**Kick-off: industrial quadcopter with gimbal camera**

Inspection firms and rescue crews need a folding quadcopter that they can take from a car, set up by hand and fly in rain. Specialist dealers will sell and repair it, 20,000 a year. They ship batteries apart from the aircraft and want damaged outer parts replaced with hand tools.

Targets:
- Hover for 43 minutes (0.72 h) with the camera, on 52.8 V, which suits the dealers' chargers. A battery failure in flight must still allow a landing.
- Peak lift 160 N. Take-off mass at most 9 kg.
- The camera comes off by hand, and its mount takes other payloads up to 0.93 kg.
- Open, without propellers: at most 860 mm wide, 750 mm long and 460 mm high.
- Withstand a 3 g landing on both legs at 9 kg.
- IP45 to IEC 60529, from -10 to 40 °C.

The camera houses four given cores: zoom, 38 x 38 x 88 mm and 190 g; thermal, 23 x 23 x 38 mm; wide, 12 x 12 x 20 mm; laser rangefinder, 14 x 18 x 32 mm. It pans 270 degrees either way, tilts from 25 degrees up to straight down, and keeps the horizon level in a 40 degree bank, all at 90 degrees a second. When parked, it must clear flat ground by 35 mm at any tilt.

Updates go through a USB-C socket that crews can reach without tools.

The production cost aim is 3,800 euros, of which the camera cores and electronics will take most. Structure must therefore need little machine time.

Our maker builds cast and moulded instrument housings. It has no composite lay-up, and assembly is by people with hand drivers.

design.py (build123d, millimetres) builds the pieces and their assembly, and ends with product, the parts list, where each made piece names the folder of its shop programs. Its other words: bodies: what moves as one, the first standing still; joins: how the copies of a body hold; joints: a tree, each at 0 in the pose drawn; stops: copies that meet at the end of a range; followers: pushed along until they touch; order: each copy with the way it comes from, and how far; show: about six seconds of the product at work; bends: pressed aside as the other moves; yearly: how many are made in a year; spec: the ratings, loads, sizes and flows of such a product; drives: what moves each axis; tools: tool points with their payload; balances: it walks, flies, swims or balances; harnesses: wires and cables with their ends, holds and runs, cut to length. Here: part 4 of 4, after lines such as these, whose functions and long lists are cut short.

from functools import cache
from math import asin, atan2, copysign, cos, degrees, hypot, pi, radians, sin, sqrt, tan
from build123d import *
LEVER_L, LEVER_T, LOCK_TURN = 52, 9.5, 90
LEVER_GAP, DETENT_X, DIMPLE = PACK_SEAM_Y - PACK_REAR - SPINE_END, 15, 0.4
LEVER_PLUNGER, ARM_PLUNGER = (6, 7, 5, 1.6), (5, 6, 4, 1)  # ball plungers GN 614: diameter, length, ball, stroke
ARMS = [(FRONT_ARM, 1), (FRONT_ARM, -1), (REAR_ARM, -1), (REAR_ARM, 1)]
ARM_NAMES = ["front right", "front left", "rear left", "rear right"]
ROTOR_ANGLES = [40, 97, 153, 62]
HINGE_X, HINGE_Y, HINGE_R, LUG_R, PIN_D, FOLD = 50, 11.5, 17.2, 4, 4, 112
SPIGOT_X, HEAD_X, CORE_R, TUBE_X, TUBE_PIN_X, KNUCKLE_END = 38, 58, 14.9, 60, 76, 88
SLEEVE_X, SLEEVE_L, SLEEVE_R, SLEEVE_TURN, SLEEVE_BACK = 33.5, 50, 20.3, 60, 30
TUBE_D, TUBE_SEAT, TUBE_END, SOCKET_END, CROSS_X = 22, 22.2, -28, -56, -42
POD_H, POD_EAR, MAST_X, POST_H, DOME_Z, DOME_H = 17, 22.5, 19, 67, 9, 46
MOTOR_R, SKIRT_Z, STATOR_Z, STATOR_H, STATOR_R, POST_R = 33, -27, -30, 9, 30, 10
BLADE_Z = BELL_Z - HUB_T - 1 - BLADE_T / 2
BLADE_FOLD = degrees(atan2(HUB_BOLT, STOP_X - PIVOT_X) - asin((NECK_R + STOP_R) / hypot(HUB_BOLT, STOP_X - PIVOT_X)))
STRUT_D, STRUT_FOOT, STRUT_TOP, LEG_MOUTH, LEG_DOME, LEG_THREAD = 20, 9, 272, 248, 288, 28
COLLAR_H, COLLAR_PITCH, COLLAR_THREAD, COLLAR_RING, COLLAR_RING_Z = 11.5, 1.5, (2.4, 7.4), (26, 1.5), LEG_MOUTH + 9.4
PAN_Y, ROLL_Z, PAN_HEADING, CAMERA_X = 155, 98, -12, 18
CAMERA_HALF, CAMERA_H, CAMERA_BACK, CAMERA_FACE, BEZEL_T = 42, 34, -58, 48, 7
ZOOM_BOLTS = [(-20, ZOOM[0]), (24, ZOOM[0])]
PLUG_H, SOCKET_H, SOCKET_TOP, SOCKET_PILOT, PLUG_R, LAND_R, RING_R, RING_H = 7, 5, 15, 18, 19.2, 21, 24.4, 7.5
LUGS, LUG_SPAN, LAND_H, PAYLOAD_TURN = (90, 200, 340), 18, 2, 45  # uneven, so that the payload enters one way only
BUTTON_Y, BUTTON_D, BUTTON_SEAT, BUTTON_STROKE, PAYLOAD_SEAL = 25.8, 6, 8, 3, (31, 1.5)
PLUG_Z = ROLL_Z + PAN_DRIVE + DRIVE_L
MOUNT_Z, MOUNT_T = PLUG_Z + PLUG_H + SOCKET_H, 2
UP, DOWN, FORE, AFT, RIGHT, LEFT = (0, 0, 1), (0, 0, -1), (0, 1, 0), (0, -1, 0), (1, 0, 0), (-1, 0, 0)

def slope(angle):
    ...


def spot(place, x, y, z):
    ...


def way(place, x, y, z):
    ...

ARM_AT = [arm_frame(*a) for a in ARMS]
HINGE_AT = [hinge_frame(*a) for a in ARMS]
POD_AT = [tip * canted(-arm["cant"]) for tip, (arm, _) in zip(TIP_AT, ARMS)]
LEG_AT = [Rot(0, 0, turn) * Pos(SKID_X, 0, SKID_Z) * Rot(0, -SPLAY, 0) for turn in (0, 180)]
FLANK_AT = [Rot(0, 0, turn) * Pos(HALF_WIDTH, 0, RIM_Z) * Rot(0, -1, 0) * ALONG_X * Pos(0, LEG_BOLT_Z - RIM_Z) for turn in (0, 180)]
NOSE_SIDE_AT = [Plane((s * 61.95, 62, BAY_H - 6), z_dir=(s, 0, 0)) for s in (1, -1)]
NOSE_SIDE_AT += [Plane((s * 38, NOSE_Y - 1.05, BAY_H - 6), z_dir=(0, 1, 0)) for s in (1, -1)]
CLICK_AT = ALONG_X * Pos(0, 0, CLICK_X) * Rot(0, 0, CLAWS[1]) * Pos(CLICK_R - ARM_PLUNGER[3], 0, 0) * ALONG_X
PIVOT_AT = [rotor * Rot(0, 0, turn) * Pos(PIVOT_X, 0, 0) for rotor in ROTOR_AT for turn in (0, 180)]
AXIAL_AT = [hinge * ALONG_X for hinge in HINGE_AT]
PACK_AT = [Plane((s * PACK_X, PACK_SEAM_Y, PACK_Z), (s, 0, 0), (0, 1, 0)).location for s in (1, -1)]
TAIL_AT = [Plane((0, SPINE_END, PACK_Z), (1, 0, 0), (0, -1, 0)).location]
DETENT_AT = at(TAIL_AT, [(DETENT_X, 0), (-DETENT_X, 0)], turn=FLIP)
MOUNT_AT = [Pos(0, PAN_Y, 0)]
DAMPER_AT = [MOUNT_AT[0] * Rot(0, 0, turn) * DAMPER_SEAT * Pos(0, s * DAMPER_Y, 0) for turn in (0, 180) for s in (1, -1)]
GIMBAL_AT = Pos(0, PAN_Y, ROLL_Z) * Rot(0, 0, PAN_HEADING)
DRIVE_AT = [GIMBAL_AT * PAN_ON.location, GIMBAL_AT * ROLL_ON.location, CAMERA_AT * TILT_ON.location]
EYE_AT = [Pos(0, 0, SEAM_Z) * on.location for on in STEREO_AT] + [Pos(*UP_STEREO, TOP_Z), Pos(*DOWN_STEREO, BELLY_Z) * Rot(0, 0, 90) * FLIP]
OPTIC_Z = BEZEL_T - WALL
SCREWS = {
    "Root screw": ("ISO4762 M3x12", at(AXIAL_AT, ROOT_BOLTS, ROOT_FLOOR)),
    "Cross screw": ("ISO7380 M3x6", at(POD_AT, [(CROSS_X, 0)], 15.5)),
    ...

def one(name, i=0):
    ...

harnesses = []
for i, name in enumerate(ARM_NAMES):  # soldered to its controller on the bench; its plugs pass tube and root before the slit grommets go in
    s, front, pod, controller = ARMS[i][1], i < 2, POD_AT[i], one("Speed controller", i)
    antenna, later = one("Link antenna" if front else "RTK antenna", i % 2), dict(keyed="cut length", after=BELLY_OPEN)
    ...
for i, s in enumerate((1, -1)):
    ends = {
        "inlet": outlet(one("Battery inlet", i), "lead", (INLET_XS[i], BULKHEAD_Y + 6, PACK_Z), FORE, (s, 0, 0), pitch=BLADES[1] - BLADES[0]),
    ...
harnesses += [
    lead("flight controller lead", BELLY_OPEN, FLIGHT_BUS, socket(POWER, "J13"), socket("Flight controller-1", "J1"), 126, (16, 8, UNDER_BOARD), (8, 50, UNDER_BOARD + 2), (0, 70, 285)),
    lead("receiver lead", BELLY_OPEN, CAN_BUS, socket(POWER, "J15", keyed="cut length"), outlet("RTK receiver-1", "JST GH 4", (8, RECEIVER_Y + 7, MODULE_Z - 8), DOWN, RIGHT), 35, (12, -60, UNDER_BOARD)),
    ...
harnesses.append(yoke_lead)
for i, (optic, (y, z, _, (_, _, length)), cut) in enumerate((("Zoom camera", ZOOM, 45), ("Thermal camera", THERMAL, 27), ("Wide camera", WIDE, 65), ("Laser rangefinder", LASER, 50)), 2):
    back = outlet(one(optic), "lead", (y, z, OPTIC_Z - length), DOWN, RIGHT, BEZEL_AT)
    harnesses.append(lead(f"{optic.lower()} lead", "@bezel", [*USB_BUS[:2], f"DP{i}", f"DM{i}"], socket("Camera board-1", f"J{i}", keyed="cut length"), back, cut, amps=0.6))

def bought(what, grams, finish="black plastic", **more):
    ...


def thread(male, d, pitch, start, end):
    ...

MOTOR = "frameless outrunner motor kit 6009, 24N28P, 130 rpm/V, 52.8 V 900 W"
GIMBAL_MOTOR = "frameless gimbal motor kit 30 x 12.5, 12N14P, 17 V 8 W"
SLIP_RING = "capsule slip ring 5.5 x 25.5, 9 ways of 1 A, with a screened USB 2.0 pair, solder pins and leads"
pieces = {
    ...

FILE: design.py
    "Thermal pad": bought("self-adhesive soft thermal pad 6 x 15 x 1, 6 W/mK", 0.3, "grey rubber", material="rubber"),
    "Computer pad": bought("self-adhesive acrylic thermal pad 48 x 26 x 0.5, 3 W/mK", 1.5, "grey plastic"),
    "Link antenna": bought("dipole antenna 2.4 and 5.8 GHz", 6, "copper"),
    "RTK antenna": bought("GNSS helix antenna with link dipole", 18, "copper"),
    "Motor stator": bought(MOTOR, 95, "copper"),
    "Motor magnet ring": bought(MOTOR, 46, "blackened steel"),
    "Drive stator": bought(GIMBAL_MOTOR, 13, "copper"),
    "Drive magnet ring": bought(GIMBAL_MOTOR, 13, "blackened steel"),
    **{f"Motor bearing {ring}": {"bought": "BEARING 688"} for ring in ("outer", "inner")},
    **{f"Idler bearing {ring}": {"bought": "BEARING 684"} for ring in ("outer", "inner")},
    **{f"Drive bearing {ring}": bought("ball bearing MR128ZZ 8 x 12 x 3.5", 0.5, "steel") for ring in ("outer", "inner")},
    "Circlip": bought("lugless circlip SW 8, 0.8 thick", 0.2, "stainless steel", flexible=True),
    "Preload spring": bought("wave spring 8.1 x 10, 1.5 free, 25 N at 0.6", 0.1, "stainless steel"),
    "Idler cushion": bought("rubber bearing sleeve 9 x 11 x 4", 0.2, "black rubber", material="rubber EPDM"),
    "Blade washer": {"bought": "NYLON M5"},
    "Wave washer": bought("wave spring washer 5.3 x 10 x 0.15, 1.2 free, 20 N at 0.5", 0.1, "stainless steel"),
    "Shoulder screw": bought("low-head shoulder screw 5 x 10, M4 x 4.5, with locking patch", 3, "blackened stainless steel", threads=[thread(True, 4, 0.7, [0, 0, -10], [0, 0, -14.5])]),
    "Tether": bought("stainless wire rope 1 mm, crimped to a loop", 0.5, "stainless steel"),
    "Socket contacts": bought("sealed spring contact block, 9 ways, 2 A", 2, "brass"),
    "Plug contacts": bought("contact pad block, 9 ways, 2 A", 2, "brass"),
    "Slip ring body": bought(SLIP_RING, 2, "brass"),
    "Slip ring stub": bought(SLIP_RING, 0.3, "brass"),
    "Wire bush": bought("nylon bush 5 x 6.4 x 2", 0.1, material="PA6"),
    "Lead sleeve": bought("silicone sleeve 2.7 x 4.4 x 3", 0.1, "black rubber", material="silicone"),
    "Encoder magnet": bought("diametric NdFeB ring magnet 11.4 x 8 x 4", 1.5, "steel"),
    "Zoom camera": bought("zoom block camera 20 MP 23x, 5 V 3 W", 190, threads=[thread(False, 2.5, 0.45, [0, -19, x - CAMERA_FACE - OPTIC_Z], [0, -13, x - CAMERA_FACE - OPTIC_Z]) for x, _ in ZOOM_BOLTS]),
    "Thermal camera": bought("thermal camera core 640 x 512, 5 V 1 W", 35),
    "Wide camera": bought("wide camera module 12 MP, 5 V 0.5 W", 6),
    "Laser rangefinder": bought("laser rangefinder module 1200 m, 5 V 0.5 W", 14),
}
for name, male, d, pitch, z0, z1 in (
    ("Leg socket", True, LEG_THREAD, COLLAR_PITCH, LEG_MOUTH + 3, LEG_MOUTH + 8),
    ("Leg collar", False, LEG_THREAD, COLLAR_PITCH, *COLLAR_THREAD),
):
    pieces[name]["threads"] = [thread(male, d, pitch, [0, 0, z0], [0, 0, z1])]


def some(name, count, i=0):
    """The i-th set of so many copies."""
    return [one(name, i * count + k) for k in range(count)]


def every(name):
    return some(name, len(SCREWS[name][1]))


def put(what, direction=None, travel=40):
    step = {"put": what if isinstance(what, list) else [what]}
    return step | {"from": list(direction), "travel": travel} if direction else step


def group(name, *steps):
    return {"group": name, "steps": list(steps)}


def hinge(name, on, moves, frame, **more):
    return {"name": name, "type": "hinge", "on": on, "moves": moves, "at": spot(frame, 0, 0, 0), "axis": way(frame, 0, 0, 1), **more}


def bayonet(name, on, frame, turn, slide, after=(), **more):
    """It turns free of its lugs, and only then slides."""
    return hinge(name, on, name, frame, type="turn-slide", range={"turn": sorted((0, turn)), "slide": [0, slide]}, after=dict(after) | {f"{name}.turn": turn}, **more)


def plunger(name, on, copy, frame, stroke):
    bodies[name] = [copy]
    return hinge(name, on, name, frame, type="slide", range=stroke)


def twisted_on(what, frame, angle, direction, travel):
    return put(what, direction, travel) | {"turn": {"at": spot(frame, 0, 0, 0), "axis": way(frame, *UP), "angle": angle}}


def bearing(kind, i):
    return [one(f"{kind} bearing outer", i), one(f"{kind} bearing inner", i)]


def stowed(i):
    """Sleeve turned and drawn back, and both blades laid along the arm."""
    arm, side = ARMS[i]
    turn = (side * (arm["heading"] - 90 + arm["stow"]) + 180 - ROTOR_ANGLES[i]) % 360
    name = ARM_NAMES[i]
    return {f"{name} sleeve.turn": SLEEVE_TURN, f"{name} sleeve.slide": SLEEVE_BACK, f"{name} rotor": turn, f"{name} blade 1": 90, f"{name} blade 2": -90}


bodies, joins, joints, stops, drives, followers = {"airframe": ["Chassis-1"]}, [], [], [], [], []
arm_steps, pod_steps, propeller_steps, leg_steps, pack_steps, drive_steps = [], [], [], [], [], []

for i, name in enumerate(ARM_NAMES):
    root, knuckle, pin, sleeve, cover = (one(n, i) for n in ("Arm root", "Arm knuckle", "Hinge pin", "Lock sleeve", "Pod cover"))
    base, stator, magnets, bell, shaft, spacer, bush = (one(f"Motor {n}", i) for n in ("base", "stator", "magnet ring", "bell", "shaft", "spacer", "lead bush"))
    hub, plate, clip, lens, controller, grommet = (one(n, i) for n in ("Propeller hub", "Blade plate", "Circlip", "Arm lens", "Speed controller", "Tube grommet"))
    tube, mount = (one(("Front " if i < 2 else "Rear ") + n, i % 2) for n in ("arm tube", "motor mount"))
    mast = [one(n, i % 2) for n in (("Link antenna", "Antenna post") if i < 2 else ("Dome base", "RTK antenna", "Dome"))]
    blades = some("Blade CW" if i % 2 else "Blade CCW", 2, i // 2)
    key, case, ball, preload, gasket = (one(n, i) for n in ("Tube pin", "Sleeve plunger", "Sleeve ball", "Preload spring", "Pod gasket"))
    springs, dowels, pads = (some(n, 2, i) for n in ("Hinge spring", "Root dowel", "Thermal pad"))
    out, up, down = way(ARM_AT[i], *RIGHT), way(POD_AT[i], *UP), way(POD_AT[i], *DOWN)
    arm, rotor = f"{name} arm", f"{name} rotor"
    upper, lower = bearing("Motor", 2 * i), bearing("Motor", 2 * i + 1)
    bodies[arm] = [knuckle, tube, mount, cover, lens, controller, grommet, base, stator, spacer, bush, key, case, gasket, *mast, *pads, one("Cross screw", i), *some("Motor screw", 4, i)]
    bodies[arm] += some("Controller screw", 2, i) + some("Pod screw", 2, i) + some("Motor bearing outer", 2, i)
    bodies[f"{name} sleeve"] = [sleeve]
    bodies[rotor] = [bell, shaft, magnets, clip, preload, hub, plate, *(c for n in ("Motor bearing inner", "Hub screw", "Shoulder screw", "Wave washer", "Blade washer") for c in some(n, 2, i))]
    joins += [[pin, root, "press"], [tube, knuckle, "glue"], [tube, mount, "glue"], [stator, base, "glue"], [magnets, bell, "glue"], [shaft, bell, "press"], [clip, shaft, "snap"]]
    joins += [[lens, cover, "glue"], [bush, mount, "press"], [grommet, tube, "press"], [one("Root grommet", i), "Chassis-1", "press"]]
    joins += [[upper[0], base, "press"], [lower[0], base, "glue"]]  # the lower outer ring takes retaining compound, which cures under the preload
    joins += [[upper[1], shaft, "press"], [lower[1], shaft, "press"]]  # inner rings are a push fit
    joins += [[key, knuckle, "glue"], [case, knuckle, "press"], *([dowel, "Chassis-1", "glue"] for dowel in dowels)]  # the pin goes in with the tube's epoxy, the dowels with retaining compound
    joins += [*([c, mount, "glue"] for c in (*pads, gasket)), [mast[0], cover, "glue"], *([c, cover if i < 2 else mast[0], "glue"] for c in mast[1:])]
    first = stowed(i) if i > 1 else stowed(3 - i) | {f"{ARM_NAMES[3 - i]} fold": FOLD} | stowed(i)
    reach = round(ARMS[i][0]["length"] + SOCKET_END - SLEEVE_X - SLEEVE_L - TUBE_D / 2 * slope(ARMS[i][0]["cant"]), 1)
    joints += [
        hinge(f"{name} fold", "airframe", arm, HINGE_AT[i] * Pos(HINGE_X, HINGE_Y, 0), range=[0, FOLD], after=first, holds_by=[springs[0], knuckle]),
        bayonet(f"{name} sleeve", arm, AXIAL_AT[i] * Pos(0, 0, HEAD_X), SLEEVE_TURN, reach, holds_by=[ball, sleeve]),
        plunger(f"{name} click", arm, ball, HINGE_AT[i] * CLICK_AT, [-ARM_PLUNGER[3], 0]),
        hinge(rotor, arm, rotor, POD_AT[i] * Pos(0, 0, STATOR_Z)),
    ]
    stops += [{"joint": f"{name} fold", "at": end, "between": [knuckle, root]} for end in (0, FOLD)]
    stops += [{"joint": f"{name} sleeve.turn", "at": 0, "between": [sleeve, root]}, {"joint": f"{name} sleeve.slide", "at": reach, "between": [sleeve, mount]}]
    followers.append({"joint": f"{name} click", "between": [ball, sleeve], "toward": 1})
    drives.append({"joint": rotor, "by": [stator, magnets], "rated": 0.8, "peak": 1.6, "speed": 28800})  # 18 N in hover at 2,840 rpm and 0.5 N m; 40 N at 4,270 rpm and 1.2 N m
    for k, blade in enumerate(blades):
        swing = f"{name} blade {k + 1}"
        bodies[swing] = [blade]
        joints.append(hinge(swing, rotor, swing, PIVOT_AT[2 * i + k] * Pos(0, 0, BLADE_Z), range=[-int(BLADE_FOLD), int(BLADE_FOLD)], holds_by=[one("Wave washer", 2 * i + k), blade]))
        stops += [{"joint": swing, "at": s * int(BLADE_FOLD), "between": [blade, hub]} for s in (1, -1)]
    arm_steps += [
        group(rotor, put(bell), put(shaft, up), put(lower, up), put(magnets, up)),
        group(f"{name} motor", put(base), *(put(c, down) for c in (upper, spacer, stator, f"@{rotor}")), put(preload, up), put(clip, up)),
        group(f"{name} tub", put(mount), put(bush, up), put(f"@{name} motor", down), *(put(c, up) for c in (some("Motor screw", 4, i), pads, controller, some("Controller screw", 2, i)))),
        group(arm, put(knuckle), put([case, ball], way(HINGE_AT[i] * CLICK_AT, *UP)), put(tube, out), put(key, way(HINGE_AT[i], *UP))),
        *(put(c, out, 70) for c in (dowels, root, some("Root screw", 4, i), springs, f"@{arm}")), put(pin, way(HINGE_AT[i], *UP)),
        twisted_on(sleeve, AXIAL_AT[i], SLEEVE_TURN, out, 290) | {"aside": {ball: way(HINGE_AT[i] * CLICK_AT, 0, 0, -ARM_PLUNGER[3])}}, put(f"@{name} tub", out), put(one("Cross screw", i), up),
        {"put": [grommet], "path": [way(ARM_AT[i], 6, 0, 0), way(POD_AT[i], 0, 0, 30)]},
        {"put": [one("Root grommet", i)], "path": [way(ARM_AT[i], -16, 0, 0), [0, 0, -50]]},
    ]
    pod_steps += [group(f"{name} pod", put(cover), {"put": [lens], "path": [way(POD_AT[i], -5, 0, 0), way(POD_AT[i], 0, 0, -30)]}, *(put(c, up, 80) for c in mast)), put(gasket, up), put(f"@{name} pod", up), put(some("Pod screw", 2, i), up)]
    propeller_steps += [put(c, down) for c in (hub, some("Blade washer", 2, i), blades, some("Wave washer", 2, i), plate, some("Shoulder screw", 2, i), some("Hub screw", 2, i))]

for i, leg in enumerate(LEG_AT):
    seat, nut, strut, skid = (one(n, i) for n in ("Leg socket", "Leg collar", "Strut", "Skid"))
    halves, pads, bolts, pins = (some(n, 2, i) for n in ("Tee half", "Skid pad", "Tee screw", "Strut pin"))
    joins += [*([pin, strut, "glue"] for pin in pins), *([pad, skid, "press"] for pad in pads), *([tube, half, "clamp"] for tube in (strut, skid) for half in halves)]
    sides = [way(leg, *RIGHT), way(leg, *LEFT)]
    leg_steps += [
        put(seat, way(FLANK_AT[i], *UP)), put(some("Leg screw", 2, i), way(FLANK_AT[i], *UP)), put(one("Collar ring", i), way(leg, *DOWN)),
        group(f"strut {i + 1}", put(strut), put(pins[1], FORE)), put(f"@strut {i + 1}", way(leg, *DOWN)), put(nut, way(leg, *DOWN), 270), put(pins[0], FORE),
        put(halves[0], sides[0]), put(skid, sides[1]), put(halves[1], sides[1]), *map(put, bolts, sides), put(pads[0], way(leg, *AFT)), put(pads[1], way(leg, *FORE)),
    ]

for i, name in enumerate(("right battery", "left battery")):
    rear, front, pad, cells, bms, plug, gauge = bodies[name] = [one(n, i) for n in ("Pack rear case", "Pack front case", "Cell pad", "Cell block", "Battery board", "Pack connector", "Gauge lens")]
    frame, vent, foams = one("Cell frame", i), one("Vent membrane", i), some("Cell strip", 2, i) + some("Cell cheek", 2, i)
    bodies[name] += [frame, vent, *foams, *some("Pack screw", 2, i)]
    joins += [[cells, bms, "solder"], *([c, cells, "glue"] for c in (frame, *foams))]
    joins += [[front, rear, "weld"], [pad, rear, "glue"], [cells, pad, "glue"], [plug, bms, "solder"], [gauge, front, "glue"], [vent, front, "glue"]]
    joints.append({"name": name, "type": "slide", "on": "airframe", "moves": name, "at": spot(PACK_AT[i], 0, 0, 0), "axis": AFT, "range": [0, 170], "comes_out": True, "after": {"battery lock": -LOCK_TURN}})
    stops.append({"joint": name, "at": 0, "between": [plug, one("Battery inlet", i)]})
    pack_steps += [group(f"{name} front", put(front), put([gauge, vent], AFT, 100))]
    pack_steps += [group(f"{name} cells", put(cells), put(frame, FORE), *(put(c, way(PACK_AT[i], *side)) for c, side in zip(foams, (FORE, AFT, RIGHT, LEFT))))]
    pack_steps += [group(name, put(rear), *(put(c, FORE, 170) for c in (pad, f"@{name} cells", bms, some("Pack screw", 2, i), plug, f"@{name} front"))), put(f"@{name}", AFT, 190)]

bodies["battery lock"] = ["Lock lever-1", *some("Lever plunger", 2)]
joints.append(hinge("battery lock", "airframe", "battery lock", TAIL_AT[0], range=[-LOCK_TURN, 0], holds_by=["Lever ball-1", "Pack rear case-1"]))
stops += [{"joint": "battery lock", "at": end, "between": ["Lock lever-1", "Spine-1"]} for end in (-LOCK_TURN, 0)]
for i, name in enumerate(("right click", "left click")):
    joints.append(plunger(name, "battery lock", one("Lever ball", i), DETENT_AT[i], [round(stroke - LEVER_GAP - DIMPLE, 2) for stroke in (0, LEVER_PLUNGER[3])]))
    followers.append({"joint": name, "between": [one("Lever ball", i), one("Pack rear case", i), "Spine-1"], "toward": 1})
    joins.append([one("Lever plunger", i), "Lock lever-1", "glue"])

OPTICS = ["Thermal camera-1", "Wide camera-1", "Laser rangefinder-1"]
PAN_HALVES, YOKE_HALVES, CAMERA_HALVES = ["Pan arm left-1", "Pan arm right-1"], ["Yoke lower-1", "Yoke upper-1"], ["Camera lower shell-1", "Camera upper shell-1"]
bodies["payload"] = ["Payload ring-1", "Payload plug-1", "Payload seal-1", "Plug contacts-1", "Slip ring body-1", *every("Plug screw")]
bodies["pan arm"] = [*PAN_HALVES, "Slip ring stub-1", *every("Pan arm screw")]
bodies["yoke"] = [*YOKE_HALVES, "Idler pin-1", "Idler bearing inner-1", *every("Yoke screw"), *every("Yoke rotor screw"), *some("Wire bush", 2), *some("Lead sleeve", 2)]
bodies["camera"] = [*CAMERA_HALVES, "Camera bezel-1", "Camera board-1", "Zoom camera-1", "Idler bearing outer-1", "Idler cushion-1", *OPTICS]
bodies["camera"] += [c for n in ("Camera screw", "Camera board screw", "Zoom screw", "Bezel screw") for c in every(n)]
FORWARD = 90 - PAN_HEADING
PLUG_STEPS = [put(c, UP) for c in ("Payload ring-1", "Payload plug-1", every("Plug screw"))]
PLUG_STEPS += [group("slip ring", put(["Slip ring body-1", "Slip ring stub-1"]), put("Plug contacts-1", UP)), put("@slip ring", UP, 50), put("Payload seal-1", UP)]
joints += [
    plunger("payload release", "airframe", "Release button-1", MOUNT_AT[0] * Pos(0, BUTTON_Y, MOUNT_Z), [0, BUTTON_STROKE]),
    bayonet("payload", "airframe", MOUNT_AT[0] * Pos(0, 0, PLUG_Z + PLUG_H) * Rot(180, 0, 0), -PAYLOAD_TURN, 20, comes_out=True, after={"payload release": BUTTON_STROKE}, holds_by=["Release button-1", "Payload ring-1"]),
    hinge("pan", "payload", "pan arm", DRIVE_AT[0], range=[FORWARD - 320, FORWARD + 320]),
    hinge("roll", "pan arm", "yoke", DRIVE_AT[1], range=[-90, 60]),
    hinge("tilt", "yoke", "camera", DRIVE_AT[2], range=[-120, 30]),
]
for i, (name, still, turning, halves) in enumerate((("pan", "pan arm", "payload", PAN_HALVES), ("roll", "pan arm", "yoke", PAN_HALVES), ("tilt", "camera", "yoke", CAMERA_HALVES))):
    carrier, rotor, stator, magnets, spacer = (one(f"Drive {n}", i) for n in ("carrier", "rotor", "stator", "magnet ring", "spacer"))
    driver, target, clip, preload = one("Gimbal driver", i), one("Encoder magnet", i), one("Circlip", 4 + i), one("Preload spring", 4 + i)
    front, back = way(DRIVE_AT[i], *UP), way(DRIVE_AT[i], *DOWN)
    bodies[still] += [carrier, stator, spacer, driver, *some("Drive bearing outer", 2, i), *some("Driver screw", 2, i)]
    bodies[turning] += [rotor, magnets, target, clip, preload, *some("Drive bearing inner", 2, i)]
    joins += [[stator, carrier, "glue"], [stator, driver, "solder"], [magnets, rotor, "glue"], [target, rotor, "glue"], [clip, rotor, "snap"]]
    joins += [*([c, seat, "press"] for k in (0, 1) for c, seat in zip(bearing("Drive", 2 * i + k), (carrier, rotor))), *([carrier, half, "glue"] for half in halves)]  # inner rings are a push fit
    drives.append({"joint": name, "by": [stator, magnets] if name == "roll" else [magnets, stator], "rated": 0.06, "peak": 0.12, "speed": 90})  # 0.024 N m for the root of each watt
    drive_steps += [
        group(f"{name} output", put(rotor), put(magnets, back)),
        group(
            f"{name} drive", put(carrier), put(bearing("Drive", 2 * i + 1), back), put(stator, front), put(f"@{name} output", front),
            *(put(c, back) for c in (spacer, bearing("Drive", 2 * i), preload, clip, target, driver, some("Driver screw", 2, i))), *(PLUG_STEPS if name == "pan" else [put(one("Wire bush", i - 1), front)]),
        ),
    ]

joins += [
    ["Lock insert-1", "Spine-1", "press"],  # knurled and set hot
    ["Air duct-1", "Sensor tray-1", "glue"], ["Fan-1", "Air duct-1", "glue"], ["Heat sink-1", "Sensor tray-1", "glue"],
    ["Pilot camera-1", "Nose-1", "glue"], ["Lead grommet-1", "Chassis-1", "press"], ["Power key-1", "Top cover-1", "press"], ["Port cap-1", "Top cover-1", "snap"],
    *([one("Lamp lens", i), "Top cover-1" if i < 2 else "Belly cover-1", "glue"] for i in range(4)),
    *([one("Damper", i), plate, "snap"] for i in range(4) for plate in ("Damper plate-1", "Right bracket-1" if i < 2 else "Left bracket-1")),  # lips pulled through the holes
    *([one("Tether", i), one("Damper", i), "linked"] for i in range(4)),
    ["Socket contacts-1", "Payload socket-1", "glue"], ["Plug contacts-1", "Payload plug-1", "glue"], ["Slip ring body-1", "Plug contacts-1", "solder"], ["Slip ring stub-1", "Pan arm left-1", "glue"],
    *([optic, "Camera bezel-1", "glue"] for optic in OPTICS), ["Idler bearing inner-1", "Idler pin-1", "press"],
    *(["Idler pin-1", half, "glue"] for half in YOKE_HALVES), ["Idler bearing outer-1", "Idler cushion-1", "press"], *(["Idler cushion-1", half, "clamp"] for half in CAMERA_HALVES),
    *([one("Wire bush", i), one("Drive rotor", i + 1), "glue"] for i in (0, 1)), *([sleeve, half, "clamp"] for sleeve in some("Lead sleeve", 2) for half in YOKE_HALVES),
    ["Payload ring-1", "Payload plug-1", "glue"], ["Release case-1", "Damper plate-1", "glue"], ["Inertia plate-1", "Flight controller-1", "glue"],
    *([pad, c, "glue"] for pad in some("Gel pad", 4) for c in ("Inertia plate-1", "Nose-1")), *([pad, "Sensor tray-1", "glue"] for pad in some("Bay pad", 2)), ["Vent membrane-3", "Belly cover-1", "glue"],  # self-adhesive
    ["Computer pad-1", "Heat sink-1", "glue"], ["Nose gasket-1", "Sensor tray-1", "glue"], *([seal, "Air duct-1", "glue"] for seal in some("Duct seal", 2)),  # self-adhesive
    *([one("Inlet seal", i), one("Battery inlet", i), "glue"] for i in (0, 1)),  # self-adhesive
    ["Nose-1", "Chassis-1", "glue"], *([inlet, "Nose-1", "glue"] for inlet in some("Battery inlet", 2)),  # screwed down on a bead of sealant
    [*CAMERA_HALVES, "glue"], *(["Camera bezel-1", c, "glue"] for c in (*CAMERA_HALVES, "Zoom camera-1")),  # screwed down on a bead of sealant
]

LENS_WAY, BEHIND, ITS_LEFT, ITS_RIGHT = (way(GIMBAL_AT, *v) for v in (RIGHT, LEFT, FORE, AFT))
ROLL_SCREWS, TILT_SCREWS = (some("Yoke rotor screw", 4, i) for i in (0, 1))
WINGS = [way(DAMPER_AT[i], *UP) for i in (0, 2)]
order = [
    put("Chassis-1"), put("Spine-1", UP), put(some("Spine screw", 3), DOWN, 60), *arm_steps,
    group("nose", put("Nose-1"), put(some("Battery inlet", 2), AFT), put(every("Inlet screw"), AFT), put(some("Inlet seal", 2), AFT), {"put": ["Pilot camera-1"], "path": [[0, -8, 0], [0, 0, 100]]}),

    group("flight controller", put("Inertia plate-1"), put("Flight controller-1", UP), put(some("Gel pad", 4), DOWN)),
    *(put(c, UP, 110) for c in ("@nose", every("Nose screw"), "@flight controller", some("Snubber washer", 4), every("Flight board screw"))),
    put(["Power board-1", "Radio module-1", "RTK receiver-1"], DOWN), put(every("Power board screw"), DOWN), put("Down stereo module-1", DOWN), put(every("Module screw"), DOWN), put("Lead grommet-1", FORE),
    *pod_steps,
    group("tray", put("Sensor tray-1"), put("Heat sink-1", UP), put("Fan-1", DOWN), put("Air duct-1", DOWN), put(["Nose gasket-1", *some("Bay pad", 2)], DOWN), put("Duct seal-1", DOWN), put("Duct seal-2", DOWN)),
    put("@tray", UP, 50), put(some("Spine screw", 3, 1), UP), *(put(c, on.z_dir, 20) for c, on in zip(every("Tray screw"), NOSE_SIDE_AT)),
    put("Deck gasket-1", UP), put("Computer pad-1", UP),
    *({"put": [c], "path": [way(eye, 0, 0, -2.6), [0, 0, 40]]} for c, eye in zip(some("End stereo module", 2) + some("Side stereo module", 2), EYE_AT)),
    put("Up stereo module-1", UP), put(every("Sensor screw"), UP), put("Window seal-1", UP), put(["Port board-1", "Vision computer-1"], UP), put(every("Deck board screw"), UP),
    group("top", put("Top cover-1"), put([*some("Lamp lens", 2), "Power key-1"], DOWN), put("Port cap-1", UP)), put("@top", UP), put(every("Cover screw"), UP),
    group("belly", put("Belly cover-1"), put([*some("Lamp lens", 2, 1), "Vent membrane-3"], UP)), put(["Belly gasket-1", "Window seal-2"], DOWN), put("@belly", DOWN), put(every("Belly screw"), DOWN),
    *leg_steps,
    group(
        "mount", put("Payload socket-1"), put("Socket contacts-1", UP), put("Damper plate-1", UP, 60), put(every("Socket screw"), UP),
        put(some("Damper", 2), WINGS[0]), put(some("Damper", 2, 1), WINGS[1]), put("Right bracket-1", WINGS[0]), put("Left bracket-1", WINGS[1]),
        {"put": some("Tether", 4), "in_place": "threaded"},
    ),
    put("@mount", DOWN), {"put": every("Bracket screw"), "path": [[0, 0, -13]]},
    *drive_steps,
    group("idler", put("Idler pin-1"), put(bearing("Idler", 0), ITS_RIGHT), put("Idler cushion-1", ITS_RIGHT)),
    group("bezel", put("Camera bezel-1"), put(OPTICS, BEHIND)),
    group(
        "camera", put("Camera lower shell-1"), put("Camera board-1", UP), put(every("Camera board screw"), UP), put("Zoom camera-1", UP, 60), put(every("Zoom screw"), DOWN),
        put("@bezel", LENS_WAY, 50), put(some("Bezel screw", 2, 1), LENS_WAY),
    ),
    group(
        "gimbal", put("@roll drive"), put("Yoke lower-1", LENS_WAY), put(ROLL_SCREWS[2:], LENS_WAY), put("@tilt drive", ITS_LEFT, 20), put(TILT_SCREWS[2:], ITS_RIGHT), put(some("Lead sleeve", 2), UP),
        put("@idler", UP), put("Yoke upper-1", UP), put(every("Yoke screw"), UP), put(ROLL_SCREWS[:2], LENS_WAY), put(TILT_SCREWS[:2], ITS_RIGHT),
        put("@camera", DOWN, 80), put("Camera upper shell-1", UP, 50), put(every("Camera screw"), UP, 50), put(some("Bezel screw", 2), LENS_WAY),
        put("Pan arm left-1", ITS_LEFT, 100), put("@pan drive", ITS_RIGHT), put("Pan arm right-1", ITS_RIGHT, 100), put(every("Pan arm screw"), ITS_RIGHT),
    ),
    twisted_on("@gimbal", MOUNT_AT[0], PAYLOAD_TURN, DOWN, 20), put(["Release case-1", "Release button-1"], UP),
    *propeller_steps, put("Lock insert-1", AFT), *pack_steps,
    group("lever", put("Lock lever-1"), *(put([one("Lever plunger", i), one("Lever ball", i)], FORE) for i in (0, 1))), put("@lever", AFT), put("Wave washer-9", AFT), put("Shoulder screw-9", AFT),
]


def flying(turns, **gimbal):
    return {f"{name} rotor": (-360 if i % 2 else 360) * turns for i, name in enumerate(ARM_NAMES)} | gimbal


LOADS = [{"on": one("Motor base", i), "newtons": 40, "way": way(pod, *UP), "at": spot(pod, 0, 0, -POD_H)} for i, pod in enumerate(POD_AT)]  # peak thrust
product = {
    "name": "Industrial quadcopter with gimbal camera",
    "yearly": 20000,
    "pieces": pieces,
    "bodies": bodies,
    "joins": joins,
    "joints": joints,
    "stops": stops,
    "followers": followers,
    "bends": [[one(n, i), one("Pack front case", i)] for n in ("Bay pad", "Inlet seal") for i in (0, 1)],
    "drives": drives,
    "tools": [{"on": "Payload socket-1", "at": [0, PAN_Y, PLUG_Z + PLUG_H], "payload_kg": 0.93}],
    "balances": True,
    "harnesses": harnesses,
    "order": order,
    "show": [
        {"move": flying(2, pan=FORWARD), "seconds": 1.5, "steady": True},
        {"move": flying(5, tilt=-90), "seconds": 1.5, "steady": True},
        {"move": flying(8, pan=FORWARD + 130, tilt=-30, roll=-30), "seconds": 1.5, "steady": True},
        {"move": flying(11, pan=FORWARD, tilt=20, roll=25), "seconds": 1.5, "steady": True},
        {"move": flying(13, pan=0, tilt=0, roll=0), "seconds": 1.2, "steady": True},
    ],
    "spec": {"grams": 7130, "volts": 52.8, "watts": 700, "ip": 45, "run_hours": 0.72, "hot": {"Cell block-1": 45, "Cell block-2": 45}, "loads": LOADS},  # 6,300 g of aircraft and 830 g of gimbal camera
}
